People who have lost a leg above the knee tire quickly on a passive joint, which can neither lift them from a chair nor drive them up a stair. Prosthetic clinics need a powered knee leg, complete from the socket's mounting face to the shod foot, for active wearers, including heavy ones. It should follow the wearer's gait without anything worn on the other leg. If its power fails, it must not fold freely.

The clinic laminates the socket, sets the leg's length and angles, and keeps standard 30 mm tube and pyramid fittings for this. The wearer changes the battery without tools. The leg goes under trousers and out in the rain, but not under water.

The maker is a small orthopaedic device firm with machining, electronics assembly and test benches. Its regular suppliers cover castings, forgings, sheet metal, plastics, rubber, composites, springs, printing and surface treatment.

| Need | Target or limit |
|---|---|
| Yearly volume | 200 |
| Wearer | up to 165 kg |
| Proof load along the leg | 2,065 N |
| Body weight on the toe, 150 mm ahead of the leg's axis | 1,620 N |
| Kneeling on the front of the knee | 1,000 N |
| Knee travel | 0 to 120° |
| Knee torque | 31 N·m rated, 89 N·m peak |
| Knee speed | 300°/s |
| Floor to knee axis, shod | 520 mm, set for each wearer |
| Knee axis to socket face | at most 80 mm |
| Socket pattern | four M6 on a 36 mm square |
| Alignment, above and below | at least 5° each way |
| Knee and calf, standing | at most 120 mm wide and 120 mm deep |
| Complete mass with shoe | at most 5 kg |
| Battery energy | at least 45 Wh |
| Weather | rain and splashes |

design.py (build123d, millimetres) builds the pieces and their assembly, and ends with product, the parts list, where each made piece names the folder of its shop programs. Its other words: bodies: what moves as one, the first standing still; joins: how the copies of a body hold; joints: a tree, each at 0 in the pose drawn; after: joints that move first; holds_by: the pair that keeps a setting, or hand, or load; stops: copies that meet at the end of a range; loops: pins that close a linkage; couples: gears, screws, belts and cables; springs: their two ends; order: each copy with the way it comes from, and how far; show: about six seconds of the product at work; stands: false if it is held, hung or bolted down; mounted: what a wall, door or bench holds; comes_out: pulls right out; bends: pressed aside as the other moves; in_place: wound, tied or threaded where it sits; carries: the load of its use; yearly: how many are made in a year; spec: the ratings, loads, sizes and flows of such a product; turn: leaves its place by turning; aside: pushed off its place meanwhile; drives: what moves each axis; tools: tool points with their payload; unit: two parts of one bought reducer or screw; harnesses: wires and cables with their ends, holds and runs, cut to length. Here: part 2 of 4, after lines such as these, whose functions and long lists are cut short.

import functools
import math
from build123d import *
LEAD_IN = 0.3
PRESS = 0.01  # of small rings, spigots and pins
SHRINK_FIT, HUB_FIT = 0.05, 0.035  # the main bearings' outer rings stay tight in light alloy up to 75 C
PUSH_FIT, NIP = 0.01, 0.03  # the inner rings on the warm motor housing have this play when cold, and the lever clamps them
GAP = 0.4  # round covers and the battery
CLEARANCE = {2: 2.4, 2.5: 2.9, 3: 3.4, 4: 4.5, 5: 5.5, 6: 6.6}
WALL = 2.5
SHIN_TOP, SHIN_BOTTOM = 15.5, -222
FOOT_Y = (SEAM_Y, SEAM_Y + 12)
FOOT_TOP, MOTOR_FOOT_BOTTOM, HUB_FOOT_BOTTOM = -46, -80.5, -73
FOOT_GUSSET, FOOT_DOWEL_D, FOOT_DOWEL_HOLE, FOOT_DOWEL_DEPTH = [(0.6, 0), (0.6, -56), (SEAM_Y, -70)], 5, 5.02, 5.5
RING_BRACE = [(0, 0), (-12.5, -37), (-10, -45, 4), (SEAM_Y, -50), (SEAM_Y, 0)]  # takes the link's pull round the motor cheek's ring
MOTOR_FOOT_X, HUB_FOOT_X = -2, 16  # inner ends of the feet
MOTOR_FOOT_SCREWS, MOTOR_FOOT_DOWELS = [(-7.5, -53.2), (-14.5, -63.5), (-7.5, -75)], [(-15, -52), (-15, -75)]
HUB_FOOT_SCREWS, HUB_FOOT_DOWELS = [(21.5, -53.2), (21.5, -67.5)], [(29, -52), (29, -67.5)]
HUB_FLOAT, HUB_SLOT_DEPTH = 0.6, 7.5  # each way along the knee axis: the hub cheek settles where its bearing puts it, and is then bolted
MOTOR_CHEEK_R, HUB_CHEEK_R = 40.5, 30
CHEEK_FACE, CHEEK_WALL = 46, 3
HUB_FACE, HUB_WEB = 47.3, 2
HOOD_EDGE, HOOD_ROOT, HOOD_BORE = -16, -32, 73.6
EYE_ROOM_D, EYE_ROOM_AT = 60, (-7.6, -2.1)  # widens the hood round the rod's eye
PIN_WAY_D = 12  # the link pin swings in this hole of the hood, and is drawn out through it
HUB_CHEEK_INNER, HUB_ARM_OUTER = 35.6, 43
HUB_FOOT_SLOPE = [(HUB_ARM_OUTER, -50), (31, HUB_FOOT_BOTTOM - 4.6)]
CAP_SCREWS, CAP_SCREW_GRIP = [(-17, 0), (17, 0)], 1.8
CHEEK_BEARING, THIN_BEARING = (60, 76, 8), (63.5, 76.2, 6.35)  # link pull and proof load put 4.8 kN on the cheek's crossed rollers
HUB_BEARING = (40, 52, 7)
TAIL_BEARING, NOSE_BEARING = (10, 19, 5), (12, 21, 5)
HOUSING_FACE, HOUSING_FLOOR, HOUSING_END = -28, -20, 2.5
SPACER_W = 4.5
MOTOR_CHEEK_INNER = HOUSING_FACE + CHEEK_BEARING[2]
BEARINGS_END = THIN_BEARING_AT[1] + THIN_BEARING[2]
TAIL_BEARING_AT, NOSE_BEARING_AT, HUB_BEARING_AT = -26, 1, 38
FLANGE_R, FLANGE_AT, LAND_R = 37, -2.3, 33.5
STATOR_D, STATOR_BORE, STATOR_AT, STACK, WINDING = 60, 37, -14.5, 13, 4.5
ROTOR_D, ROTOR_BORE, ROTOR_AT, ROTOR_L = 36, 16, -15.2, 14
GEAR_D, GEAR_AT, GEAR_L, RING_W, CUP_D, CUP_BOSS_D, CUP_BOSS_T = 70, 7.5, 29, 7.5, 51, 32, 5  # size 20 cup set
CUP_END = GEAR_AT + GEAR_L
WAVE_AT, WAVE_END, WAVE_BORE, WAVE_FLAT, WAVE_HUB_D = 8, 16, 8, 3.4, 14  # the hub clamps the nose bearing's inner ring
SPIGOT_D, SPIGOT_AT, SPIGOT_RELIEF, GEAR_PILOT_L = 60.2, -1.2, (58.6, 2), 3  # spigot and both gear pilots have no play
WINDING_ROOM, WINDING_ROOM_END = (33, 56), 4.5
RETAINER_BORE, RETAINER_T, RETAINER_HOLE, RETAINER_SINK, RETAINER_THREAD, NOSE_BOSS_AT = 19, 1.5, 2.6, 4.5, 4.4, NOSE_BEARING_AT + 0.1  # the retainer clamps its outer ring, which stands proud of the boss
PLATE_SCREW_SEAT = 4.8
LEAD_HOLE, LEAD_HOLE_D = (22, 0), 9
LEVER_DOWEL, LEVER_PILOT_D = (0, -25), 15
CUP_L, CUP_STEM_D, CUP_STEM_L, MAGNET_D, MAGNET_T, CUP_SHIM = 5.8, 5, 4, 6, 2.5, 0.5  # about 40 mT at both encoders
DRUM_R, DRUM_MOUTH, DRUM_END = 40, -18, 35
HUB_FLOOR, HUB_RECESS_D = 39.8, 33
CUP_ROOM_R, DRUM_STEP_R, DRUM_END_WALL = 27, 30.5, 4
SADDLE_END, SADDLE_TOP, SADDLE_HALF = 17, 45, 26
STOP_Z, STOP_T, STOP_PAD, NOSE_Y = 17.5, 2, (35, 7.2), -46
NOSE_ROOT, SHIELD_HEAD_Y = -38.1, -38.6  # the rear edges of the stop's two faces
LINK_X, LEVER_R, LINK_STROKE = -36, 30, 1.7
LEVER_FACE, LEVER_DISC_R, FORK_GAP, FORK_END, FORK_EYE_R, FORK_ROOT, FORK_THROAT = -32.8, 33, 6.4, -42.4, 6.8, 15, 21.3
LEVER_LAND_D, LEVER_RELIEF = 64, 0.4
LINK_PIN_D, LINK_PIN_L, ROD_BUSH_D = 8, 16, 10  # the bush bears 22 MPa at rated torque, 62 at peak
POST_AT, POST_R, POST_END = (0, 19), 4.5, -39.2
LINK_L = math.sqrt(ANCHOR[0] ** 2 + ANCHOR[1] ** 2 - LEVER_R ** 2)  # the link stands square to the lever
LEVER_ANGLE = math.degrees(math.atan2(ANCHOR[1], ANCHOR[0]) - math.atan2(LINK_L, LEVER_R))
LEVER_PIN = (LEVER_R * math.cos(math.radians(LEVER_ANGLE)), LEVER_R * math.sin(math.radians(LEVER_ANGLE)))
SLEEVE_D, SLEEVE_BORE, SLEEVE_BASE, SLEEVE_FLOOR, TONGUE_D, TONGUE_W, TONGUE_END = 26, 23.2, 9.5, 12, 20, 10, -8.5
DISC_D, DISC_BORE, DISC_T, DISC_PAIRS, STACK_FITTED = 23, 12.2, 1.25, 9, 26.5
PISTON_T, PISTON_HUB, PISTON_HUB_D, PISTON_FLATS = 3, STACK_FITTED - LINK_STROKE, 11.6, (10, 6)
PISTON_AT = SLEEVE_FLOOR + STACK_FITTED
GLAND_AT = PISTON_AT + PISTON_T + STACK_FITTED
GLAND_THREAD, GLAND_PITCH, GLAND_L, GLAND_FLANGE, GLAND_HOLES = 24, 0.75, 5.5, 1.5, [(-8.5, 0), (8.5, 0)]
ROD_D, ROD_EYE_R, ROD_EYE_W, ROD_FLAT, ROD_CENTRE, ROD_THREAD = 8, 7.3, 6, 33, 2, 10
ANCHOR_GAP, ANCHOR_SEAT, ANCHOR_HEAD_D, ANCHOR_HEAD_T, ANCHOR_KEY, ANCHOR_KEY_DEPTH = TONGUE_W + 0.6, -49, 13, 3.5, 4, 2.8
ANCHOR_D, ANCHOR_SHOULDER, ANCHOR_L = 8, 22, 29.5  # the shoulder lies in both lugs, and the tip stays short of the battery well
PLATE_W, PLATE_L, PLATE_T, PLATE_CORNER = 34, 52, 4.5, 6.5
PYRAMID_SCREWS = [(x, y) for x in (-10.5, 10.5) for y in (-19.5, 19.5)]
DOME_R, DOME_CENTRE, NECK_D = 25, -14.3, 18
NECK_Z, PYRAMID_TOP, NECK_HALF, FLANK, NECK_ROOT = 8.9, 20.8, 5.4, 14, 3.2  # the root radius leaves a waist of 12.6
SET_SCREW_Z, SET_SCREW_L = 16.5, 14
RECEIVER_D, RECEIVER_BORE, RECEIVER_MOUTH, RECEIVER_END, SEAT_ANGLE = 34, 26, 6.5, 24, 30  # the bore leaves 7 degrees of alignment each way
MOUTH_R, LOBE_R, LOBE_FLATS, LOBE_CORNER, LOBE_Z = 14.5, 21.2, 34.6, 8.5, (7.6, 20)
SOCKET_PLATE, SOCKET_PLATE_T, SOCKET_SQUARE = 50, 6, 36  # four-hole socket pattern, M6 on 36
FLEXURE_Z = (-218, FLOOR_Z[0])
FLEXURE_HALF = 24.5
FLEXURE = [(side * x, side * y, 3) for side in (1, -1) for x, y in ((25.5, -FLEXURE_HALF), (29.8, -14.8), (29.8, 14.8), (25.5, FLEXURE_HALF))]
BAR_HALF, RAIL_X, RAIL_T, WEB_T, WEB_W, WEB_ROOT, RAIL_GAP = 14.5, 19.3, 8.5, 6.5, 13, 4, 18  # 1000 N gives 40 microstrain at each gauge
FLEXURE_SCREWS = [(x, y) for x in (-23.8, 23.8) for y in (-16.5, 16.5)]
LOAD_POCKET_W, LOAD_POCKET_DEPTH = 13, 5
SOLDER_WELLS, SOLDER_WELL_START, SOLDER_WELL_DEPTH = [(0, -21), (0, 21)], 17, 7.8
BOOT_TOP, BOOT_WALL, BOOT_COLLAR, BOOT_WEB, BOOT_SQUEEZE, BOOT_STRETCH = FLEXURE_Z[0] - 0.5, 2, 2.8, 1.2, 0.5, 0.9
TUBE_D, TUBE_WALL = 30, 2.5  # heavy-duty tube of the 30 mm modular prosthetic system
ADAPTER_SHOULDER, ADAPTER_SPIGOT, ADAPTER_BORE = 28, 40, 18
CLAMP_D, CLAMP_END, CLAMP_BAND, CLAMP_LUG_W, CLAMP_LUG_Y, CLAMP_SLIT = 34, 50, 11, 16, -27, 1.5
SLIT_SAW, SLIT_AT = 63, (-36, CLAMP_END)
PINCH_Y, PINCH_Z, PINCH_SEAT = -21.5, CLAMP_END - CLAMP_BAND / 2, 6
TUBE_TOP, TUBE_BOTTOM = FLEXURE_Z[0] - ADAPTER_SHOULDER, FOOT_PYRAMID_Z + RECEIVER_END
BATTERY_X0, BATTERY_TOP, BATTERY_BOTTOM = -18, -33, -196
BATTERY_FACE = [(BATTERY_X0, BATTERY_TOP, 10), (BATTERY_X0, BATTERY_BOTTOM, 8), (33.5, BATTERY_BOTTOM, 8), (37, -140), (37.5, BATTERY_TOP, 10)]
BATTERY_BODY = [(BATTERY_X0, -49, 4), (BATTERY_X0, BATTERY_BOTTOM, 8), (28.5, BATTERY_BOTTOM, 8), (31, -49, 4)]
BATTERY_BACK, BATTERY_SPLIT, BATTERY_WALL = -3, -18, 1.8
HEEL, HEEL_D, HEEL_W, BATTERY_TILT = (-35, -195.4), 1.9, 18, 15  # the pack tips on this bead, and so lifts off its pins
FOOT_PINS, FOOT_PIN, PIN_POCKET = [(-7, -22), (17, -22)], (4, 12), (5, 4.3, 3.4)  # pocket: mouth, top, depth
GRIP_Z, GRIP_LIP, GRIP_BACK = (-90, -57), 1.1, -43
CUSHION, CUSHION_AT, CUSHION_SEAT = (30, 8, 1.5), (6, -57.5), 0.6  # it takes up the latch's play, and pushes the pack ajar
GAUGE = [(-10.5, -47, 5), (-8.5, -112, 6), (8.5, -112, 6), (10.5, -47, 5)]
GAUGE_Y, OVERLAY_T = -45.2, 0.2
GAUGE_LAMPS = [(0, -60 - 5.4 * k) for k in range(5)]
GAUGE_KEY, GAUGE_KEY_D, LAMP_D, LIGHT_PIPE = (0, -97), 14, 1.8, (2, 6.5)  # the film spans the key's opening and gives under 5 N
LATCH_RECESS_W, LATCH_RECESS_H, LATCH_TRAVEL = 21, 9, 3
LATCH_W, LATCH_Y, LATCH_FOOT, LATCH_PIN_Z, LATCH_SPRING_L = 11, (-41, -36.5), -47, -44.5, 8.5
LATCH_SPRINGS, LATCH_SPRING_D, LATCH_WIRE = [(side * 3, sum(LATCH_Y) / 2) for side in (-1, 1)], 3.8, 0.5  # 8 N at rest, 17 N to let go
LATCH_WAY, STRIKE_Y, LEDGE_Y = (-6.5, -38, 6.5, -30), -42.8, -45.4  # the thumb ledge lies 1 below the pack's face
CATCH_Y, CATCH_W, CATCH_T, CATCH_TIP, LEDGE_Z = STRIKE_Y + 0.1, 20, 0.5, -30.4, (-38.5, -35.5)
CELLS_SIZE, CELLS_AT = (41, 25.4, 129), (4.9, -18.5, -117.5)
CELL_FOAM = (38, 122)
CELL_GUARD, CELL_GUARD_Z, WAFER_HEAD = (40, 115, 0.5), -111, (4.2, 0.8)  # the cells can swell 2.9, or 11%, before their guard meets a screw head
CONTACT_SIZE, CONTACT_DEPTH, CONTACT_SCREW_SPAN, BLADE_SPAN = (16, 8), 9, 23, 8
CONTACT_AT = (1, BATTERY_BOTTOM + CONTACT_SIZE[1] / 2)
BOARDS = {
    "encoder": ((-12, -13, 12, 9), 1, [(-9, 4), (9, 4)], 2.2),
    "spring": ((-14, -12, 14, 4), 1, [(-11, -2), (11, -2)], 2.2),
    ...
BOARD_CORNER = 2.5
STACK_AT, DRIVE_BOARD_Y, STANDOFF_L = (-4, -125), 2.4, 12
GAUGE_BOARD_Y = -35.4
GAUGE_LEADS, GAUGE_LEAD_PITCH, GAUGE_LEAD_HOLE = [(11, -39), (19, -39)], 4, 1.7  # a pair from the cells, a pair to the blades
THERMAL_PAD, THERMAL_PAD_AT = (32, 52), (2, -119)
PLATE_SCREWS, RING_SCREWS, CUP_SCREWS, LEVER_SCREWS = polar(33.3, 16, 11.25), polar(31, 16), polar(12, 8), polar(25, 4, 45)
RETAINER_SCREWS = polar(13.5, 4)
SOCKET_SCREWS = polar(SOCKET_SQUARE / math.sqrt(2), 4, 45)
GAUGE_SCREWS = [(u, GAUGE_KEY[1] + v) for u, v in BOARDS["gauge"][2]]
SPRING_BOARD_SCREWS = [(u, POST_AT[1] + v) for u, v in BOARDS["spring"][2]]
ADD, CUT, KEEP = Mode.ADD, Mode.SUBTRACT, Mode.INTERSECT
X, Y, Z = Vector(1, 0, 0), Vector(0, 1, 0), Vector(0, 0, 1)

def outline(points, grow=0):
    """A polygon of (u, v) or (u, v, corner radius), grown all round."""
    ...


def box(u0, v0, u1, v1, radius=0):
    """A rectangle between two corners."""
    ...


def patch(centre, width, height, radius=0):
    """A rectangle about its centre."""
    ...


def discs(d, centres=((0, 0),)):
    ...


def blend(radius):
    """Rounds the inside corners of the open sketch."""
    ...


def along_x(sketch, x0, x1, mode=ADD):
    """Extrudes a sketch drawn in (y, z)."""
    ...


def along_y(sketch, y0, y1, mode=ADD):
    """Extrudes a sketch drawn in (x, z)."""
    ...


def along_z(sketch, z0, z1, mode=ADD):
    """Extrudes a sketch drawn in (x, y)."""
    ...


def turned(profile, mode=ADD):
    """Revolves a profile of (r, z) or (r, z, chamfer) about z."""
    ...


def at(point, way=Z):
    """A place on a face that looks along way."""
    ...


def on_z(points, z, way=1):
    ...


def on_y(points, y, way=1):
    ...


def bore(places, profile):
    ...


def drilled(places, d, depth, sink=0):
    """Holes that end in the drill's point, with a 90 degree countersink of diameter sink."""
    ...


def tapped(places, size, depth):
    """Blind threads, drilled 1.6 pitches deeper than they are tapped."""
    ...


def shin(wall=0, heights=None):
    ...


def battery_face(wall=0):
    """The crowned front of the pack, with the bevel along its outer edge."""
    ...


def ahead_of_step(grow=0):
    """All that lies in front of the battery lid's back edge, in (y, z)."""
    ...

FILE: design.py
# ---------------------------------------------------------------- battery

def make_battery_lid():
    with BuildPart(mode=Mode.PRIVATE) as room:
        add(battery_face(BATTERY_WALL + 0.7))
        along_y(outline(BATTERY_BODY, -BATTERY_WALL), -60, BATTERY_SPLIT + 1, KEEP)
        along_y(box(-8, -57, 8, -40, 2), -60, -34.5, CUT)
        along_y(box(-2.5, GAUGE_LAMPS[-1][1] - 2.5, 2.5, -50), -60, -41, CUT)
        along_y(discs(5, GAUGE_SCREWS), -60, GAUGE_BOARD_Y - BOARDS["gauge"][1], CUT)
        for x, y in FOOT_PINS:
            along_z(box(x - 4.2, y - 4.2, x + 4.2, 0, 4), BATTERY_BOTTOM, BATTERY_BOTTOM + PIN_POCKET[2] + BATTERY_WALL, CUT)
    with BuildPart() as lid:
        with BuildSketch(Plane.XZ.offset(-GRIP_BACK)):  # lip for a fingertip in the frame's scoop
            with BuildLine():
                ThreePointArc((BATTERY_X0, GRIP_Z[0]), (BATTERY_X0 - GRIP_LIP, sum(GRIP_Z) / 2), (BATTERY_X0, GRIP_Z[1]))
                Polyline((BATTERY_X0, GRIP_Z[1]), (0, sum(GRIP_Z) / 2), (BATTERY_X0, GRIP_Z[0]))
            make_face()
        extrude(amount=10, dir=-Y)
        along_y(outline(BATTERY_FACE), -60, BATTERY_SPLIT)
        along_x(ahead_of_step(), -70, 70, KEEP)
        add(battery_face(), mode=KEEP)
        along_y(outline(BATTERY_BODY), -28, BATTERY_SPLIT)
        along_y(outline([BATTERY_BODY[0], (BATTERY_X0, -100), (29, -100), BATTERY_BODY[3]]), -34, -28)
        add(room.part, mode=CUT)
        along_x(discs(HEEL_D, [HEEL]), -HEEL_W / 2, HEEL_W / 2)
        bore(on_z(FOOT_PINS, BATTERY_BOTTOM, -1), [(0, 0), (PIN_POCKET[0] / 2, 0), (PIN_POCKET[1] / 2, -PIN_POCKET[2]), (0, -PIN_POCKET[2])])
        loft([Plane.XZ.offset(out - GAUGE_Y) * outline(GAUGE, GAP + 0.6 * out) for out in (0, 3)], ruled=True, mode=CUT)  # with a bevelled rim
        along_y(discs(LIGHT_PIPE[0] + 0.2, GAUGE_LAMPS), -60, -40, CUT)
        along_y(discs(1.7, GAUGE_SCREWS), GAUGE_BOARD_Y - 6.9, GAUGE_BOARD_Y, CUT)
        along_y(discs(GAUGE_KEY_D, [GAUGE_KEY]), -60, -40, CUT)
        along_y(box(-LATCH_RECESS_W / 2, BATTERY_TOP - LATCH_RECESS_H, LATCH_RECESS_W / 2, -25, 2.5), -60, LATCH_Y[0] + 1, CUT)
        along_z(box(-LATCH_W / 2 - 0.25, LATCH_Y[0] - 0.25, LATCH_W / 2 + 0.25, LATCH_Y[1] + 0.25), LATCH_FOOT - LATCH_TRAVEL, -25, CUT)
        along_z(discs(LATCH_SPRING_D + 0.5, LATCH_SPRINGS), LATCH_FOOT - LATCH_SPRING_L, -40, CUT)
        along_y(discs(2.1, [(0, LATCH_PIN_Z)]), LATCH_Y[1], -25, CUT)
    return lid.part


def make_battery_case():
    with BuildPart() as case:
        along_y(outline(BATTERY_BODY), BATTERY_SPLIT, BATTERY_BACK)
        chamfer(case.faces().sort_by(Axis.Y)[-1].edges(), 1)
        along_y(outline(BATTERY_BODY, -BATTERY_WALL), BATTERY_SPLIT, BATTERY_BACK - BATTERY_WALL, CUT)
        for z, way, span in ((BATTERY_BODY[0][1], -1, (-10, 20.5)), (BATTERY_BOTTOM, 1, (FOOT_PINS[0][0] + 4.5, FOOT_PINS[1][0] - 4.5))):  # tongues that locate the lid
            inner = z + way * BATTERY_WALL
            along_x(outline([(BATTERY_SPLIT + 3, inner - way), (BATTERY_SPLIT, inner - way), (BATTERY_SPLIT, inner + way * 0.2), (BATTERY_SPLIT - 3, inner + way * 0.2),
                             (BATTERY_SPLIT - 3, inner + way * 1.6), (BATTERY_SPLIT + 3, inner + way * 1.6)]), *span)
        front = BATTERY_BACK - CONTACT_DEPTH
        along_y(patch((CONTACT_AT[0], CONTACT_AT[1] + 1.5), CONTACT_SIZE[0] + 3.4, CONTACT_SIZE[1] + 0.4), front - 1.5, BATTERY_BACK - 1)  # cradle of the blade socket
        along_y(patch(CONTACT_AT, CONTACT_SIZE[0] + 0.2, CONTACT_SIZE[1] + 0.2), front, 0, CUT)
        along_y(patch((CONTACT_AT[0], CONTACT_AT[1] + 1), CONTACT_SIZE[0] - 3, CONTACT_SIZE[1] - 1.8), front - 1.5, front, CUT)
        along_y(patch(CUSHION_AT, CUSHION[0] + 1, CUSHION[1] + 1, 1), BATTERY_BACK - CUSHION_SEAT, 0, CUT)
    return case.part


def make_latch():
    (front, back), head, (under, ledge) = LATCH_Y, CATCH_Y + CATCH_T, LEDGE_Z
    with BuildPart() as latch:
        along_x(outline([(back, LATCH_FOOT), (back, -34.5), (head + 0.8, CATCH_TIP), (head, CATCH_TIP), (head, ledge), (LEDGE_Y, ledge, 0.4), (LEDGE_Y, under, 0.8), (front, under), (front, LATCH_FOOT)]),
                -LATCH_W / 2, LATCH_W / 2)
        along_y(box(-CATCH_W / 2, ledge, CATCH_W / 2, BATTERY_TOP), head, front + 0.7)
        along_y(box(-1.25, LATCH_PIN_Z - 1, 1.25, LATCH_PIN_Z + LATCH_TRAVEL + 1.4), front + 1.5, back, CUT)
    return latch.part


def make_catch_plate():
    """The bright bar across the latch's head; its tongue bears on the frame."""
    with BuildPart() as plate:
        along_z(box(-CATCH_W / 2, LEDGE_Z[1], CATCH_W / 2, BATTERY_TOP, 0.4) + box(-LATCH_W / 2, LEDGE_Z[1], LATCH_W / 2, CATCH_TIP - 0.2, 0.4), 0, CATCH_T)
    return plate.part


def overlay_outline():
    with BuildSketch(mode=Mode.PRIVATE) as sketch:
        add(outline(GAUGE))
        add(discs(LAMP_D, GAUGE_LAMPS), mode=CUT)
    return sketch.sketch


def make_gauge_overlay():
    with BuildPart() as overlay:
        along_z(overlay_outline(), 0, OVERLAY_T)
    return overlay.part


def make_light_pipe():
    with BuildPart() as pipe:
        along_z(discs(LIGHT_PIPE[0]), 0, LIGHT_PIPE[1])
    return pipe.part


def make_cell_foam():
    with BuildPart() as foam:
        along_z(patch((0, 0), *CELL_FOAM, 2), 0, 1.5)
    return foam.part


def make_cell_guard():
    with BuildPart() as guard:
        along_z(patch((0, 0), *CELL_GUARD[:2], 3), 0, CELL_GUARD[2])
    return guard.part


def make_pack_cushion():
    with BuildPart() as cushion:
        along_z(patch((0, 0), *CUSHION[:2], 1), 0, CUSHION[2])
    return cushion.part


def make_thermal_pad():
    with BuildPart() as pad:
        along_z(patch((0, 0), *THERMAL_PAD, 2), 0, 3)
    return pad.part


def bare_board(name):
    corners, thickness, holes, d = BOARDS[name]
    with BuildPart() as board:
        along_z(box(*corners, BOARD_CORNER), 0, thickness)
        along_z(discs(d, holes), 0, thickness, CUT)
    return board.part


def make_encoder_board():
    return bare_board("encoder")


def make_torque_board():
    return bare_board("spring")


def make_keypad_board():
    return bare_board("keypad")


def make_load_board():
    return bare_board("load")


def make_gauge_board():
    with BuildPart() as board:
        add(bare_board("gauge"))
        along_z(discs(GAUGE_LEAD_HOLE, [(u + side * GAUGE_LEAD_PITCH / 2, v) for u, v in GAUGE_LEADS for side in (-1, 1)]), 0, BOARDS["gauge"][1], CUT)
    return board.part


def make_drive_board():
    return bare_board("drive")


def make_control_board():
    return bare_board("control")


# ---------------------------------------------------------------- actuator

SEAT_R, CHEEK_SEAT_R = ((bearing[1] - SHRINK_FIT) / 2 for bearing in (THIN_BEARING, CHEEK_BEARING))
HOUSING_R, JOURNAL_R = ((bearing[0] - PUSH_FIT) / 2 for bearing in (THIN_BEARING, CHEEK_BEARING))
HUB_SEAT_R = (HUB_BEARING[1] - HUB_FIT) / 2
HUB_R, TAIL_R, NOSE_R = ((bearing[0] + PRESS) / 2 for bearing in (HUB_BEARING, TAIL_BEARING, NOSE_BEARING))
HUB_BEARING_END, TAIL_BEARING_END, NOSE_BEARING_END = HUB_BEARING_AT + HUB_BEARING[2], TAIL_BEARING_AT + TAIL_BEARING[2], NOSE_BEARING_AT + NOSE_BEARING[2]
HUB_END, DRUM_STEP_END, JOURNAL_END = HUB_BEARING_END - 0.4, HUB_BEARING_AT - 0.4, MOTOR_CHEEK_INNER + 0.3
HUB_MOUTH, HUB_MOUTH_R = DRUM_STEP_END + 0.6, DRUM_STEP_R + 0.6
# Turned profiles, from the low end to the high end
DRUM_OUTSIDE = [(DRUM_R, DRUM_MOUTH), (DRUM_R, DRUM_END, 2), (DRUM_STEP_R, DRUM_END), (DRUM_STEP_R, DRUM_STEP_END, 1), (21.5, DRUM_STEP_END), (21.5, HUB_BEARING_AT),
                (HUB_R, HUB_BEARING_AT), (HUB_R, HUB_END, 0.5)]
DRUM_INSIDE = [(SEAT_R, DRUM_MOUTH, 0.5), (SEAT_R, BEARINGS_END), (FLANGE_R + 0.4, BEARINGS_END), (FLANGE_R + 0.4, DRUM_END - DRUM_END_WALL, 1), (CUP_ROOM_R, DRUM_END - DRUM_END_WALL, 0.5),
               (CUP_ROOM_R, CUP_END - 1.5, 0.5), (CUP_BOSS_D / 2, CUP_END - 1.5), (CUP_BOSS_D / 2, CUP_END), (CUP_STEM_D / 2, CUP_END), (CUP_STEM_D / 2, HUB_FLOOR),
               (HUB_RECESS_D / 2, HUB_FLOOR), (HUB_RECESS_D / 2, HUB_END, LEAD_IN)]
HOUSING_OUTSIDE = [(JOURNAL_R, HOUSING_FACE, 0.5), (JOURNAL_R, JOURNAL_END), (HOUSING_R, JOURNAL_END, 0.5), (HOUSING_R, BEARINGS_END), (LAND_R, BEARINGS_END), (LAND_R, FLANGE_AT),
                   (FLANGE_R, FLANGE_AT, LEAD_IN), (FLANGE_R, HOUSING_END, LEAD_IN)]
HOUSING_INSIDE = [(LEVER_PILOT_D / 2, HOUSING_FACE), (LEVER_PILOT_D / 2, TAIL_BEARING_AT - 1), (TAIL_BEARING[1] / 2, TAIL_BEARING_AT - 1), (TAIL_BEARING[1] / 2, HOUSING_FLOOR, LEAD_IN),
                  (28.5, HOUSING_FLOOR, 1), (28.5, STATOR_AT), (STATOR_D / 2 + 0.03, STATOR_AT), (STATOR_D / 2 + 0.03, STATOR_AT + STACK - 1), (SPIGOT_D / 2, STATOR_AT + STACK),
                  (SPIGOT_D / 2, HOUSING_END, LEAD_IN)]
SPIGOT_R, NOSE_SEAT_R = (SPIGOT_D + PRESS) / 2, (NOSE_BEARING[1] - PRESS) / 2
END_PLATE_OUTSIDE = [(SPIGOT_R, SPIGOT_AT, LEAD_IN), (SPIGOT_R, HOUSING_END - SPIGOT_RELIEF[1]), (SPIGOT_RELIEF[0] / 2, HOUSING_END - SPIGOT_RELIEF[1]), (SPIGOT_RELIEF[0] / 2, HOUSING_END),
                     (FLANGE_R, HOUSING_END, LEAD_IN), (FLANGE_R, GEAR_AT + GEAR_PILOT_L, LEAD_IN)]
END_PLATE_INSIDE = [(WINDING_ROOM[1] / 2, SPIGOT_AT), (WINDING_ROOM[1] / 2, NOSE_BOSS_AT), (NOSE_SEAT_R, NOSE_BOSS_AT, LEAD_IN), (NOSE_SEAT_R, NOSE_BEARING_END), (9, NOSE_BEARING_END),
                    (9, GEAR_AT - 0.5), (27, GEAR_AT - 0.5), (27, GEAR_AT), (GEAR_D / 2, GEAR_AT), (GEAR_D / 2, GEAR_AT + GEAR_PILOT_L, LEAD_IN)]
SHAFT_STEP, SHAFT_END = NOSE_BEARING_END - 0.2, WAVE_END - 0.2
SHAFT_OUTSIDE = [(TAIL_R, TAIL_BEARING_AT, LEAD_IN), (TAIL_R, TAIL_BEARING_END), (6.2, TAIL_BEARING_END), (6.2, ROTOR_AT - 2), (9.5, ROTOR_AT - 2, LEAD_IN), (9.5, ROTOR_AT), (ROTOR_BORE / 2 - 0.02, ROTOR_AT),
                 (ROTOR_BORE / 2 - 0.02, NOSE_BEARING_AT, 0.8), (NOSE_R, NOSE_BEARING_AT), (NOSE_R, SHAFT_STEP, LEAD_IN), (WAVE_BORE / 2 - 0.005, SHAFT_STEP), (WAVE_BORE / 2 - 0.005, SHAFT_END, LEAD_IN)]
SPACER_OUTSIDE, SPACER_INSIDE = ([(r, 0, edge), (r, SPACER_W + NIP, edge)] for r, edge in ((LAND_R, 0.5), (HOUSING_R + 0.03, 0.15)))
CUP_OUTSIDE = [(CUP_STEM_D / 2 - 0.02, -CUP_STEM_L, LEAD_IN), (CUP_STEM_D / 2 - 0.02, 0), (4, 0), (4, CUP_L)]
CUP_INSIDE = [(0, -CUP_STEM_L), (0, CUP_L - 2), (MAGNET_D / 2 + 0.05, CUP_L - 2), (MAGNET_D / 2 + 0.05, CUP_L)]


def drum_outline():
    """The drum with its saddle for the pyramid and the nose that meets the extension stop."""
    with BuildSketch(mode=Mode.PRIVATE) as sketch:
        Circle(DRUM_R)
        add(outline([(0, 0), (SADDLE_HALF, 0), (SADDLE_HALF, SADDLE_TOP, 1), (-32, SADDLE_TOP, 10), (NOSE_Y, 24, 20), (NOSE_Y, STOP_Z), (0, STOP_Z)]))
        blend(7)
        add(box(NOSE_Y - 1, 0, NOSE_ROOT, STOP_Z) - discs(2 * DRUM_R), mode=CUT)
    return sketch.sketch


def make_output_drum():
    with BuildPart() as drum:
        turned(DRUM_OUTSIDE + DRUM_INSIDE[::-1])
        along_z(drum_outline() - discs(2 * DRUM_R), DRUM_MOUTH, SADDLE_END)
        along_z(discs(CLEARANCE[5], CUP_SCREWS), CUP_END, HUB_FLOOR, CUT)
        tapped(on_y([(y, x) for x, y in PYRAMID_SCREWS], SADDLE_TOP), 5, 8.7)
    return drum.part


def make_motor_housing():
    with BuildPart() as housing:
        turned(HOUSING_OUTSIDE + HOUSING_INSIDE[::-1])
        along_z(discs(2.5, PLATE_SCREWS), BEARINGS_END, HOUSING_END, CUT)
        along_z(discs(5, LEVER_SCREWS), HOUSING_FACE, HOUSING_FLOOR, CUT)
        along_z(discs(3, [LEVER_DOWEL]), HOUSING_FACE, HOUSING_FLOOR, CUT)
        along_z(discs(LEAD_HOLE_D, [LEAD_HOLE]), HOUSING_FACE, HOUSING_FLOOR, CUT)
    return housing.part


def winding_room():
    return discs(WINDING_ROOM[1]) - discs(WINDING_ROOM[0])


def make_end_plate():
    with BuildPart() as plate:
        turned(END_PLATE_OUTSIDE + END_PLATE_INSIDE[::-1])
        along_z(winding_room(), NOSE_BOSS_AT, WINDING_ROOM_END, CUT)
        tapped(on_z(RETAINER_SCREWS, NOSE_BOSS_AT, -1), 2, RETAINER_THREAD)
        along_z(discs(CLEARANCE[2.5], PLATE_SCREWS), HOUSING_END, GEAR_AT, CUT)
        along_z(discs(5, PLATE_SCREWS), PLATE_SCREW_SEAT, GEAR_AT + GEAR_PILOT_L, CUT)
        along_z(discs(3, RING_SCREWS), HOUSING_END, GEAR_AT, CUT)
    return plate.part


def retainer_blank():
    with BuildPart() as blank:
        along_z(discs(WINDING_ROOM[0]) - discs(RETAINER_BORE), 0, RETAINER_T)
    return blank.part


def make_bearing_retainer():
    with BuildPart() as retainer:
        add(retainer_blank())
        drilled(on_z(RETAINER_SCREWS, RETAINER_T), RETAINER_HOLE, RETAINER_T, RETAINER_SINK)
    return retainer.part


def make_rotor_shaft():
    with BuildPart() as shaft:
        turned([(0, TAIL_BEARING_AT), *SHAFT_OUTSIDE, (0, SHAFT_END)])
        along_z(box(WAVE_FLAT, -5, 6, 5), WAVE_AT, WAVE_END, CUT)
        tapped([at((0, 0, SHAFT_END))], 4, 9)
        drilled([at((0, 0, TAIL_BEARING_AT), -Z)], CUP_STEM_D, CUP_STEM_L + 1)
    return shaft.part


def make_inner_spacer():
    with BuildPart() as spacer:
        turned(SPACER_OUTSIDE + SPACER_INSIDE[::-1])
    return spacer.part


def make_magnet_cup():
    with BuildPart() as cup:
        turned(CUP_OUTSIDE + CUP_INSIDE[::-1])
    return cup.part


def fork_outline():
    with BuildSketch(mode=Mode.PRIVATE) as sketch:
        add(outline([(FORK_ROOT, -8, 3), (LEVER_R, -FORK_EYE_R), (LEVER_R, FORK_EYE_R), (FORK_ROOT, 8, 3)]))
        add(discs(2 * FORK_EYE_R, [(LEVER_R, 0)]))
    return Rot(0, 0, LEVER_ANGLE) * sketch.sketch


def lever_outline():
    with BuildSketch(mode=Mode.PRIVATE) as sketch:
        Circle(LEVER_DISC_R)
        add(discs(2 * FORK_EYE_R, [LEVER_PIN]))
        blend(4.5)
    return sketch.sketch

def make_lever():
    with BuildPart() as lever:
        along_z(lever_outline(), LEVER_FACE, HOUSING_FACE - LEVER_RELIEF)
        along_z(discs(LEVER_LAND_D), LEVER_FACE, HOUSING_FACE)  # bears on the inner ring only
        along_z(discs(LEVER_PILOT_D - 0.04), HOUSING_FACE, HOUSING_FACE + 0.9)
        along_z(fork_outline(), FORK_END, LEVER_FACE)
        along_z(Rot(0, 0, LEVER_ANGLE) * box(FORK_THROAT, -12, 40, 12), LEVER_FACE - FORK_GAP, LEVER_FACE, CUT)
        along_z(discs(2 * POST_R, [POST_AT]), POST_END, LEVER_FACE)
        for d, centres in ((LINK_PIN_D, [LEVER_PIN]), (10, [(0, 0)]), (LEAD_HOLE_D + 3, [LEAD_HOLE]), (3.03, [LEVER_DOWEL]), (CUP_STEM_D, [POST_AT]), (2, BOARDS["encoder"][2])):
            along_z(discs(d, centres), FORK_END, HOUSING_FACE + 1, CUT)
        drilled(on_z(LEVER_SCREWS, LEVER_FACE, -1), CLEARANCE[5], 6, 11.2)
        drilled(on_z([LEVER_PIN], FORK_END, -1), LINK_PIN_D, 1, LINK_PIN_D + 2 * LEAD_IN)
    return lever.part


def cheek_outline(radius, bottom, brace=None):
    """A bearing ring with the foot that hangs from it."""
    with BuildSketch(mode=Mode.PRIVATE) as sketch:
        Circle(radius)
        add(outline([*FOOT_GUSSET, (FOOT_Y[0], bottom), (FOOT_Y[1], bottom), (FOOT_Y[1], 0)]))
        if brace:
            add(outline(brace))
        blend(5.5)
    return sketch.sketch


def hood_opening():
    """The lower part of the motor cheek is open for the link and the wires."""
    return outline([(-50, -90), (50, -90), (50, HOOD_EDGE), (12, HOOD_EDGE, 3), (12, 11, 4.5), (7.5, 15, 4), (7.5, POST_AT[1] + 6, 5), (-7.5, POST_AT[1] + 6, 5),
                    (-7.5, 15, 4), (-12, 11, 4.5), (-12, HOOD_EDGE, 3), (-50, HOOD_EDGE)])


def make_motor_cheek():
    with BuildPart() as cheek:
        turned([(0, -CHEEK_FACE), (MOTOR_CHEEK_R, -CHEEK_FACE, 3), (MOTOR_CHEEK_R, MOTOR_CHEEK_INNER), (0, MOTOR_CHEEK_INNER)])
        along_z(cheek_outline(MOTOR_CHEEK_R, MOTOR_FOOT_BOTTOM, RING_BRACE), HOOD_ROOT, MOTOR_CHEEK_INNER)
        along_z(box(FOOT_Y[0], MOTOR_FOOT_BOTTOM, FOOT_Y[1], FOOT_TOP), MOTOR_CHEEK_INNER, MOTOR_FOOT_X)
        turned([(0, CHEEK_WALL - CHEEK_FACE), (HOOD_BORE / 2, CHEEK_WALL - CHEEK_FACE), (HOOD_BORE / 2, HOUSING_FACE), (CHEEK_SEAT_R, HOUSING_FACE),
                (CHEEK_SEAT_R, MOTOR_CHEEK_INNER - LEAD_IN), (CHEEK_SEAT_R + LEAD_IN, MOTOR_CHEEK_INNER), (0, MOTOR_CHEEK_INNER)], CUT)
        along_z(discs(EYE_ROOM_D, [EYE_ROOM_AT]), CHEEK_WALL - CHEEK_FACE, HOUSING_FACE, CUT)
        along_z(hood_opening(), -CHEEK_FACE, HOOD_ROOT, CUT)
        along_z(discs(PIN_WAY_D, [LEVER_PIN]), -CHEEK_FACE, HOOD_ROOT, CUT)
        along_z(discs(2.5, CAP_SCREWS), -CHEEK_FACE, HOOD_ROOT, CUT)
        along_z(discs(2, SPRING_BOARD_SCREWS), -CHEEK_FACE, HOOD_ROOT, CUT)
        along_x(discs(CLEARANCE[5], [(z, x) for x, z in MOTOR_FOOT_SCREWS]), *FOOT_Y, CUT)
        drilled([at((FOOT_Y[0], z, x), -X) for x, z in MOTOR_FOOT_DOWELS], FOOT_DOWEL_HOLE, FOOT_Y[1] - FOOT_Y[0], FOOT_DOWEL_HOLE + 2 * LEAD_IN)
    return cheek.part


def hub_foot_relief():
    """What the taper of the shin takes from the hub cheek, in (height, station)."""
    (x0, z0), (x1, z1) = HUB_FOOT_SLOPE
    return outline([(-26, HUB_FACE + 1), (-35, x0, 6), (z0, x0), (z1, x1), (z1 - 8, x1), (z1 - 8, HUB_FACE + 1)])


def hub_foot_slots(grow=0):
    """The dowels carry the wearer on the flanks of these slots, in (height, station)."""
    with BuildSketch(mode=Mode.PRIVATE) as sketch:
        with Locations(*[(z, x) for x, z in HUB_FOOT_DOWELS]):
            SlotCenterToCenter(2 * HUB_FLOAT, FOOT_DOWEL_HOLE + 2 * grow, rotation=90)
    return sketch.sketch


def make_hub_cheek():
    seat, mouth, floor = HUB_SEAT_R, HUB_MOUTH, HUB_FACE - HUB_WEB
    with BuildPart() as cheek:
        along_z(cheek_outline(HUB_CHEEK_R, HUB_FOOT_BOTTOM), HUB_CHEEK_INNER, HUB_FACE)
        along_z(box(FOOT_Y[0], HUB_FOOT_BOTTOM, FOOT_Y[1], FOOT_TOP), HUB_FOOT_X, HUB_CHEEK_INNER)
        along_x(hub_foot_relief(), -40, 40, CUT)
        along_z(discs(2 * HUB_MOUTH_R), HUB_CHEEK_INNER, mouth, CUT)
        turned([(0, mouth), (seat + LEAD_IN, mouth), (seat, mouth + LEAD_IN), (seat, HUB_BEARING_END), (seat - 1.6, HUB_BEARING_END), (seat - 1.6, floor), (5, floor), (5, HUB_FACE), (0, HUB_FACE)], CUT)
        along_z(discs(2.5, CAP_SCREWS), floor, HUB_FACE, CUT)
        along_z(discs(2, BOARDS["encoder"][2]), floor, HUB_FACE, CUT)
        along_x(discs(5 + 2 * HUB_FLOAT, [(z, x) for x, z in HUB_FOOT_SCREWS]), *FOOT_Y, CUT)
        along_x(hub_foot_slots(), FOOT_Y[0], FOOT_Y[0] + HUB_SLOT_DEPTH, CUT)
        extrude(Plane.YZ.offset(FOOT_Y[0]) * hub_foot_slots(LEAD_IN), 2 * LEAD_IN, taper=45, mode=CUT)
    return cheek.part


# ---------------------------------------------------------------- spring link, along z from its anchor pin

SLEEVE_END = GLAND_AT + GLAND_L
PISTON_TIP, PISTON_TOP, ROD_SHOULDER = PISTON_AT - PISTON_HUB, PISTON_AT + PISTON_T, PISTON_AT + PISTON_T + PISTON_HUB
SLEEVE_OUTSIDE = [(TONGUE_D / 2, TONGUE_END, 3), (TONGUE_D / 2, SLEEVE_BASE), (SLEEVE_D / 2, SLEEVE_BASE, 1), (SLEEVE_D / 2, SLEEVE_END)]
SLEEVE_INSIDE = [(0, TONGUE_END), (0, SLEEVE_FLOOR), (SLEEVE_BORE / 2, SLEEVE_FLOOR), (SLEEVE_BORE / 2, GLAND_AT - 1.5), (GLAND_THREAD / 2, GLAND_AT - 1.5), (GLAND_THREAD / 2, SLEEVE_END)]
GLAND_OUTSIDE = [(GLAND_THREAD / 2, GLAND_AT, 0.5), (GLAND_THREAD / 2, SLEEVE_END - 1.5), (GLAND_THREAD / 2 - 0.6, SLEEVE_END - 1.5), (GLAND_THREAD / 2 - 0.6, SLEEVE_END),
                 (SLEEVE_D / 2, SLEEVE_END), (SLEEVE_D / 2, SLEEVE_END + GLAND_FLANGE, LEAD_IN)]
GLAND_INSIDE = [(ROD_D / 2, GLAND_AT, LEAD_IN), (ROD_D / 2, SLEEVE_END + GLAND_FLANGE, LEAD_IN)]
PISTON_OUTSIDE = [(PISTON_HUB_D / 2, PISTON_TIP, LEAD_IN), (PISTON_HUB_D / 2, PISTON_AT), (SLEEVE_BORE / 2 - 0.11, PISTON_AT, LEAD_IN), (SLEEVE_BORE / 2 - 0.11, PISTON_TOP, LEAD_IN),
                  (PISTON_HUB_D / 2, PISTON_TOP), (PISTON_HUB_D / 2, ROD_SHOULDER, LEAD_IN)]
ROD_OUTSIDE = [(3, ROD_SHOULDER - ROD_THREAD, 0.7), (3, ROD_SHOULDER - 2), (2.35, ROD_SHOULDER - 2), (2.35, ROD_SHOULDER), (ROD_D / 2 - 0.03, ROD_SHOULDER, 0.2), (ROD_D / 2 - 0.03, LINK_L)]
ANCHOR_OUTSIDE = [(3, -ANCHOR_L, 0.7), (3, -ANCHOR_SHOULDER - 1.5), (2.35, -ANCHOR_SHOULDER - 1.5), (2.35, -ANCHOR_SHOULDER), (ANCHOR_D / 2 - 0.015, -ANCHOR_SHOULDER, LEAD_IN),
                  (ANCHOR_D / 2 - 0.015, 0), (ANCHOR_HEAD_D / 2, 0), (ANCHOR_HEAD_D / 2, ANCHOR_HEAD_T, 0.6)]


def make_link_sleeve():
    with BuildPart() as sleeve:
        turned(SLEEVE_OUTSIDE + SLEEVE_INSIDE[::-1])
        for side in (-1, 1):
            along_z(patch((side * (TONGUE_W / 2 + 5), 0), 10, 30), TONGUE_END, SLEEVE_BASE, CUT)
        along_x(discs(10), -10, 10, CUT)
    return sleeve.part


def make_link_gland():
    with BuildPart() as gland:
        turned(GLAND_OUTSIDE + GLAND_INSIDE[::-1])
        along_z(discs(2.5, GLAND_HOLES), GLAND_AT, SLEEVE_END + GLAND_FLANGE, CUT)  # for a pin spanner
    return gland.part


def make_link_collar():
    """The ends of its two hubs are the link's stops."""
    with BuildPart() as piston:
        turned([(0, PISTON_TIP), *PISTON_OUTSIDE, (0, ROD_SHOULDER)])
        tapped([at((0, 0, ROD_SHOULDER))], 6, ROD_THREAD + 2)
        for side in (-1, 1):  # spanner flats
            along_z(patch((side * (PISTON_FLATS[0] / 2 + 2), 0), 4, 20), PISTON_TIP, PISTON_TIP + PISTON_FLATS[1], CUT)
    return piston.part


def make_anchor_screw():
    """Along z from the underside of its head."""
    with BuildPart() as screw:
        turned([(0, -ANCHOR_L), *ANCHOR_OUTSIDE, (0, ANCHOR_HEAD_T)])
        drilled([at((0, 0, ANCHOR_HEAD_T))], ANCHOR_KEY - 0.1, ANCHOR_HEAD_T)
        hex_socket(ANCHOR_KEY, ANCHOR_HEAD_T - ANCHOR_KEY_DEPTH, ANCHOR_HEAD_T)
    return screw.part


def make_link_rod():
    tip = ROD_OUTSIDE[0][1]
    with BuildPart() as rod:
        turned([(0, tip + ROD_CENTRE / 2 * math.sqrt(3)), (ROD_CENTRE / 2, tip), *ROD_OUTSIDE, (0, LINK_L)])
        with Locations((0, 0, LINK_L)):
            Sphere(ROD_EYE_R)
        for side in (-1, 1):
            along_z(patch((side * (ROD_EYE_W / 2 + 5), 0), 10, 20), LINK_L - ROD_FLAT, LINK_L + 10, CUT)
        along_x(discs(ROD_BUSH_D, [(0, LINK_L)]), -10, 10, CUT)
    return rod.part


# ---------------------------------------------------------------- connectors, contact unit and pylon

DOME_BASE_R = math.sqrt(DOME_R ** 2 - (PLATE_T - DOME_CENTRE) ** 2)
DOME_TOP = DOME_CENTRE + math.sqrt(DOME_R ** 2 - NECK_D ** 2 / 4)
SEAT_Z = DOME_CENTRE + math.sqrt(DOME_R ** 2 - RECEIVER_BORE ** 2 / 4)  # where the receiver's cone lies on the dome
RECEIVER_SEAT = [(RECEIVER_BORE / 2 + (SEAT_Z - RECEIVER_MOUTH) / math.tan(math.radians(SEAT_ANGLE)), RECEIVER_MOUTH), (RECEIVER_BORE / 2, SEAT_Z)]
RECEIVER_OUTSIDE = [(MOUTH_R, RECEIVER_MOUTH), (MOUTH_R, LOBE_Z[0]), (LOBE_R, LOBE_Z[0]), (LOBE_R, LOBE_Z[1])]
ADAPTER_END = ADAPTER_SHOULDER + ADAPTER_SPIGOT
ADAPTER_INSIDE = [*RECEIVER_SEAT, (RECEIVER_BORE / 2, PYRAMID_TOP + 1.5), (ADAPTER_BORE / 2, RECEIVER_END), (ADAPTER_BORE / 2, ADAPTER_END)]
ADAPTER_OUTSIDE = [*RECEIVER_OUTSIDE, (TUBE_D / 2, ADAPTER_SHOULDER), (TUBE_D / 2 - TUBE_WALL - 0.1, ADAPTER_SHOULDER), (TUBE_D / 2 - TUBE_WALL - 0.1, ADAPTER_END, 0.6)]
SOCKET_FACE = RECEIVER_END + 3


def flank_half(z):
    return NECK_HALF + (z - NECK_Z) * math.tan(math.radians(FLANK))


def set_screw_axes():
    """Where each set screw meets its flank of the pyramid, and the way out from there."""
    lean = math.radians(FLANK)
    return [(Vector(u, v, 0) * flank_half(SET_SCREW_Z) + Z * SET_SCREW_Z, Vector(u, v, 0) * math.cos(lean) - Z * math.sin(lean)) for u, v in ((1, 0), (0, 1), (-1, 0), (0, -1))]


def lobes():
    """A receiver's outline, with a lobe for each set screw."""
    return Rot(0, 0, 45) * patch((0, 0), LOBE_FLATS, LOBE_FLATS, LOBE_CORNER)


def set_screw_holes():
    bore([at(tip + way * 17, way) for tip, way in set_screw_axes()], [(0, 0), (4, 0), (4, -14), (0, -14)])


def flanks():
    top = PYRAMID_TOP + 5
    return outline([(-NECK_HALF, NECK_Z, NECK_ROOT), (-30, NECK_Z), (-30, 0), (30, 0), (30, NECK_Z), (NECK_HALF, NECK_Z, NECK_ROOT), (flank_half(top), top), (-flank_half(top), top)])


def pyramid_plate(grow=0):
    return patch((0, 0), PLATE_W + 2 * grow, PLATE_L + 2 * grow, PLATE_CORNER + grow)


def make_pyramid():
    with BuildPart() as pyramid:
        with BuildSketch(Plane.XZ):
            with BuildLine():
                RadiusArc((DOME_BASE_R, PLATE_T), (NECK_D / 2, DOME_TOP), -DOME_R)
                Polyline((NECK_D / 2, DOME_TOP), (NECK_D / 2, PYRAMID_TOP - 1), (NECK_D / 2 - 2, PYRAMID_TOP), (0, PYRAMID_TOP), (0, PLATE_T), (DOME_BASE_R, PLATE_T))
            make_face()
        revolve(axis=Axis.Z)
        along_x(flanks(), -20, 20, KEEP)
        along_y(flanks(), -20, 20, KEEP)
        along_z(pyramid_plate(), 0, PLATE_T)
        drilled(on_z(PYRAMID_SCREWS, PLATE_T), CLEARANCE[5], PLATE_T, 11.2)
    return pyramid.part


def socket_adapter():
    with BuildPart() as adapter:
        along_z(patch((0, 0), SOCKET_PLATE, SOCKET_PLATE, 7), SOCKET_FACE - SOCKET_PLATE_T, SOCKET_FACE)
        along_z(lobes(), LOBE_Z[0], SOCKET_FACE)
        along_z(discs(RECEIVER_BORE), 0, SOCKET_FACE, CUT)
        turned([(MOUTH_R, SOCKET_FACE), (MOUTH_R, RECEIVER_MOUTH), *RECEIVER_SEAT, (RECEIVER_BORE / 2, SOCKET_FACE)])
        along_z(discs(CLEARANCE[6], SOCKET_SCREWS), 0, SOCKET_FACE, CUT)
        set_screw_holes()
    return adapter.part


def tube_adapter():
    with BuildPart() as adapter:
        turned(ADAPTER_OUTSIDE + ADAPTER_INSIDE[::-1])
        along_z(lobes(), 0, ADAPTER_END, KEEP)
        set_screw_holes()
    return adapter.part


def clamp_band():
    with BuildSketch(mode=Mode.PRIVATE) as sketch:
        Circle(CLAMP_D / 2 + 1.5)
        add(box(-CLAMP_LUG_W / 2, CLAMP_LUG_Y, CLAMP_LUG_W / 2, 0, 1))
        blend(4.2)
    return sketch.sketch


CLAMP_INSIDE = [*RECEIVER_SEAT, (RECEIVER_BORE / 2, RECEIVER_END), (TUBE_D / 2 + 0.02, RECEIVER_END), (TUBE_D / 2 + 0.02, CLAMP_END, 0.5)]


def tube_clamp():
    band = CLAMP_END - CLAMP_BAND
    with BuildPart() as clamp:
        along_z(clamp_band(), band, CLAMP_END)
        along_z(discs(CLAMP_D - 1), band, CLAMP_END, CUT)
        turned([(CLAMP_D / 2, CLAMP_END), (CLAMP_D / 2, LOBE_Z[1]), *RECEIVER_OUTSIDE[::-1], *CLAMP_INSIDE])
        along_z(discs(60) - lobes(), 0, RECEIVER_END, CUT)
        along_x(discs(SLIT_SAW, [SLIT_AT]), -CLAMP_SLIT / 2, CLAMP_SLIT / 2, CUT)
        along_x(discs(5, [(PINCH_Y, PINCH_Z)]), -20, 0, CUT)
        along_x(discs(CLEARANCE[5], [(PINCH_Y, PINCH_Z)]), 0, 20, CUT)
        along_x(discs(9, [(PINCH_Y, PINCH_Z)]), PINCH_SEAT, 20, CUT)
        set_screw_holes()
    return clamp.part


def make_pylon():
    with BuildPart() as tube:
        turned([(TUBE_D / 2, 0), (TUBE_D / 2, TUBE_TOP - TUBE_BOTTOM), (TUBE_D / 2 - TUBE_WALL, TUBE_TOP - TUBE_BOTTOM), (TUBE_D / 2 - TUBE_WALL, 0)])
    return tube.part


def flexure_notch(side):
    """It parts one rail into two feet, and its web into two beams."""
    with BuildSketch(mode=Mode.PRIVATE) as sketch:
        add(patch((side * (BAR_HALF + RAIL_X) / 2, 0), RAIL_X - BAR_HALF, 2 * (FLEXURE_HALF - WEB_W), 2.2))
        add(patch((side * (BAR_HALF + 15), 0), 30, RAIL_GAP))
    return sketch.sketch


def solder_well(end):
    return patch((0, end * (SOLDER_WELL_START + 10)), LOAD_POCKET_W, 20, 3.5)


def make_flexure():
    """The middle bar carries the pyramid and hangs on four shear beams, whose gauges tell heel from toe. Its channel drains at both ends."""
    top = FLEXURE_Z[1] - FLEXURE_Z[0]
    with BuildPart() as flexure:
        along_z(outline(FLEXURE), 0, top)
        along_y(box(-RAIL_X, top - RAIL_T + WEB_T, RAIL_X, top + 2 * WEB_ROOT, WEB_ROOT), -35, 35, CUT)
        along_z(patch((0, 0), LOAD_POCKET_W, 70), top - LOAD_POCKET_DEPTH, top, CUT)
        for side in (-1, 1):
            along_y(box(side * BAR_HALF, -5, side * 40, top - RAIL_T, WEB_ROOT), -35, 35, CUT)
            along_z(flexure_notch(side), 0, top, CUT)
            along_z(solder_well(side), top - SOLDER_WELL_DEPTH, top, CUT)
        along_z(discs(CLEARANCE[5], FLEXURE_SCREWS), 0, top, CUT)
        along_z(discs(5, PYRAMID_SCREWS), 0, top, CUT)
        tapped(on_z(BOARDS["load"][2], top - LOAD_POCKET_DEPTH), 2, 4)
    return flexure.part


def make_shin_boot():
    """It closes the shin round the lower pyramid's plate. Its rim wedges in the skirt, and its thin web takes no load from the flexure."""
    floor = SHIN_BOTTOM + BOOT_WEB
    with BuildPart() as boot:
        add(shin(WALL - BOOT_SQUEEZE, (SHIN_BOTTOM, BOOT_TOP)))
        add(shin(WALL - BOOT_SQUEEZE + BOOT_WALL, (floor, BOOT_TOP + 1)), mode=CUT)
        along_z(pyramid_plate(BOOT_COLLAR - BOOT_STRETCH), floor, BOOT_TOP)
        along_z(pyramid_plate(-BOOT_STRETCH), SHIN_BOTTOM, BOOT_TOP, CUT)
    return boot.part


def make_latch_spring():
    return bush(LATCH_SPRING_D - 2 * LATCH_WIRE, LATCH_SPRING_D, LATCH_SPRING_L)


# ---------------------------------------------------------------- bought parts

def bush(inner, outer, length, edge=0):
    corner = (edge,) if edge else ()
    with BuildPart() as ring:
        turned([(inner / 2, 0), (outer / 2, 0, *corner), (outer / 2, length, *corner), (inner / 2, length)])
    return ring.part


def bearing_rings(inner, outer, width):
    def race(r):
        return [(r, width / 2 - 1), (r - 0.4, width / 2), (r, width / 2 + 1)]

    split = inner + 0.32 * (outer - inner)
    with BuildPart() as inner_ring:
        turned([(inner / 2, 0, LEAD_IN), (split / 2, 0), *race(split / 2), (split / 2, width), (inner / 2, width, LEAD_IN)])
    land = outer / 2 - 0.15 * (outer - inner)
    with BuildPart() as outer_ring:  # with its balls and seals
        turned([(split / 2 + 0.03, 0.3), (land, 0.3), (land, 0), (outer / 2, 0, LEAD_IN), (outer / 2, width, LEAD_IN), (land, width), (land, width - 0.3), (split / 2 + 0.03, width - 0.3),
                *race(split / 2 + 0.03)[::-1]])
    return inner_ring.part, outer_ring.part


def hex_socket(flats, z0, z1):
    with BuildSketch(mode=Mode.PRIVATE) as sketch:
        RegularPolygon(flats / 2, 6, major_radius=False)
    along_z(sketch.sketch, z0, z1, CUT)


def shank(d, length, top=0):
    return [(0, -length), (d / 2, -length, 0.12 * d), (d / 2, top)]


def cap_screw(d, length):
    head, key = {2.5: (4.5, 2), 3: (5.5, 2.5), 4: (7, 3), 5: (8.5, 4)}[d]
    with BuildPart() as screw:
        turned([*shank(d, length), (head / 2, 0), (head / 2, d, d / 10), (0, d)])
        hex_socket(key, 0.45 * d, d)
    return screw.part


def button_screw(d, length):
    with BuildPart() as screw:
        turned([*shank(d, length), (0.95 * d, 0), (0.95 * d, 0.1 * d), (0.75 * d, 0.36 * d), (0.42 * d, 0.55 * d), (0, 0.55 * d)])
        hex_socket({3: 2, 4: 2.5}[d], 0.2 * d, d)
    return screw.part


def sunk_screw(d, length):
    with BuildPart() as screw:
        turned([*shank(d, length, -0.62 * d), (1.12 * d, 0), (0, 0)])
        hex_socket(0.6 * d, -0.44 * d, 0)
    return screw.part


def cross_recess(d, floor):
    for size in ((d, 0.25 * d), (0.25 * d, d)):
        along_z(patch((0, 0), *size), floor, d, CUT)


def pan_screw(d, length):
    with BuildPart() as screw:
        turned([*shank(d, length), (d, 0), (d, 0.38 * d), (0.6 * d, 0.82 * d), (0, 0.82 * d)])
        cross_recess(d, 0.35 * d)
    return screw.part


def wafer_screw(d, length):
    head, height = WAFER_HEAD
    with BuildPart() as screw:
        turned([(0, -length), (0.2, -length), (d / 2, 0.8 * d - length), (d / 2, 0), (head / 2, 0), (head / 2, height, LEAD_IN), (0, height)])
        cross_recess(d, 0.2)
    return screw.part


def set_screw(d, length):
    with BuildPart() as screw:
        turned([(0, -length), (d / 2, -length, 0.6), (d / 2, 0), (0, 0)])
        hex_socket(d / 2, -4.5, 0)
    return screw.part


def standoff():
    with BuildPart() as post:
        with BuildSketch():
            RegularPolygon(2.25, 6, major_radius=False)
        extrude(amount=STANDOFF_L)
        turned([*shank(2.5, 6), (0, 0)])
        along_z(discs(2.5), STANDOFF_L - 6, STANDOFF_L, CUT)
    return post.part


def stator():
    r, bore_r = STATOR_D / 2, STATOR_BORE / 2
    with BuildPart() as part:
        turned([(bore_r, 0), (bore_r + 1.5, 0), (bore_r + 1.5, -WINDING, 1), (r - 2.5, -WINDING, 1), (r - 2.5, 0), (r, 0), (r, STACK),
                (r - 2.5, STACK), (r - 2.5, STACK + WINDING, 1), (bore_r + 1.5, STACK + WINDING, 1), (bore_r + 1.5, STACK), (bore_r, STACK)])
    return part.part


def gear_ring():
    with BuildPart() as ring:
        add(bush(CUP_D + 0.2, GEAR_D, RING_W, LEAD_IN))
        along_z(discs(CLEARANCE[3], RING_SCREWS), 0, RING_W, CUT)
    return ring.part


def flexspline():
    r, diaphragm, boss = CUP_D / 2, CUP_END - 2.2, CUP_END - CUP_BOSS_T
    with BuildPart() as cup:
        turned([(r - 0.5, GEAR_AT + 0.3), (r, GEAR_AT + 0.3), (r, diaphragm, 0.5), (CUP_BOSS_D / 2, diaphragm), (CUP_BOSS_D / 2, CUP_END, LEAD_IN), (8, CUP_END),
                (8, boss), (CUP_BOSS_D / 2, boss), (CUP_BOSS_D / 2, diaphragm - 0.5), (r - 0.5, diaphragm - 0.5)])
        along_z(discs(5, CUP_SCREWS), boss, CUP_END, CUT)
    return cup.part


def wave_generator():
    r = CUP_D / 2 - 0.6
    with BuildPart() as cam:
        turned([(WAVE_BORE / 2, NOSE_BEARING_END, LEAD_IN), (WAVE_HUB_D / 2, NOSE_BEARING_END), (WAVE_HUB_D / 2, WAVE_AT), (r, WAVE_AT, LEAD_IN), (r, WAVE_END, LEAD_IN), (WAVE_BORE / 2, WAVE_END)])
        along_z(box(WAVE_FLAT + 0.02, -4, 5, 4), WAVE_AT + 0.5, WAVE_END)
    return cam.part


def lip_seal():
    """Pressed into the drum's mouth; its lip runs on the bearing spacer and its flange fills the gap to the cheek."""
    with BuildPart() as seal:
        turned([(LAND_R, 0.2), (35.5, -1.6), (DRUM_R - 0.5, -1.6), (DRUM_R - 0.5, 0), (THIN_BEARING[1] / 2, 0), (THIN_BEARING[1] / 2, 2.3, LEAD_IN), (36.6, 2.3), (36.6, -0.4), (35.6, -0.4), (LAND_R, 1)])
    return seal.part


def disc_stack():
    step = STACK_FITTED / DISC_PAIRS
    cone = step - 2 * DISC_T
    with BuildPart() as stack:
        add(bush(DISC_BORE, DISC_D, STACK_FITTED))
        for k in range(1, DISC_PAIRS):
            mouth, root = (DISC_D / 2, DISC_BORE / 2 + 1) if k % 2 else (DISC_BORE / 2, DISC_D / 2 - 1)
            turned([(mouth, k * step - cone), (mouth, k * step + cone), (root, k * step)], CUT)
    return stack.part


def pull_dowel():
    with BuildPart() as pin:
        add(bush(0, LINK_PIN_D + PRESS, LINK_PIN_L, 0.5))  # m6
        tapped([at((0, 0, 0), -Z)], 5, 8)
    return pin.part


def cell_pack():
    """Two stacks of six pouch cells, with the cover of their tabs in front."""
    width, depth, length = CELLS_SIZE
    with BuildPart() as pack:
        along_z(patch((0, 0), width, depth, 1.5), -length / 2, length / 2)
        for side in (-1, 1):
            along_z(discs(0.8, [(side * width / 2, depth * (k / 6 - 0.5)) for k in range(1, 6)]), -length / 2, length / 2, CUT)
            along_y(patch((side * width / 2, 0), 2, 2), -depth, depth, CUT)
        along_z(box(-17, -depth / 2 - 4, 9, 0), -length / 2 + 3, -length / 2 + 13)
    return pack.part


def blades(thickness, height):
    return [box(u - thickness / 2, 2 - height, u + thickness / 2, 2) for u in (-BLADE_SPAN / 2, BLADE_SPAN / 2)]


def blade_plug():
    """Along z from the back of the well's floor; the blades point to -z."""
    with BuildPart() as plug:
        along_z(patch((0, 0), CONTACT_SCREW_SPAN + 6, CONTACT_SIZE[1] + 2, 2), 0, 2.5)
        along_z(patch((0, 0), *CONTACT_SIZE, 1), BATTERY_BACK, 0)
        for blade in blades(0.8, 4):
            along_z(blade, BATTERY_BACK - 6, 5)
        along_z(discs(CLEARANCE[2.5], [(side * CONTACT_SCREW_SPAN / 2, 0) for side in (-1, 1)]), 0, 3, CUT)
    return plug.part


def blade_socket():
    """Its slots are open behind and below."""
    with BuildPart() as socket:
        along_z(patch((0, 0), *CONTACT_SIZE), -CONTACT_DEPTH, 0)
        for slot in blades(1.6, 8):
            along_z(Pos(0, 0.7) * slot, -7, 0, CUT)
    return socket.part
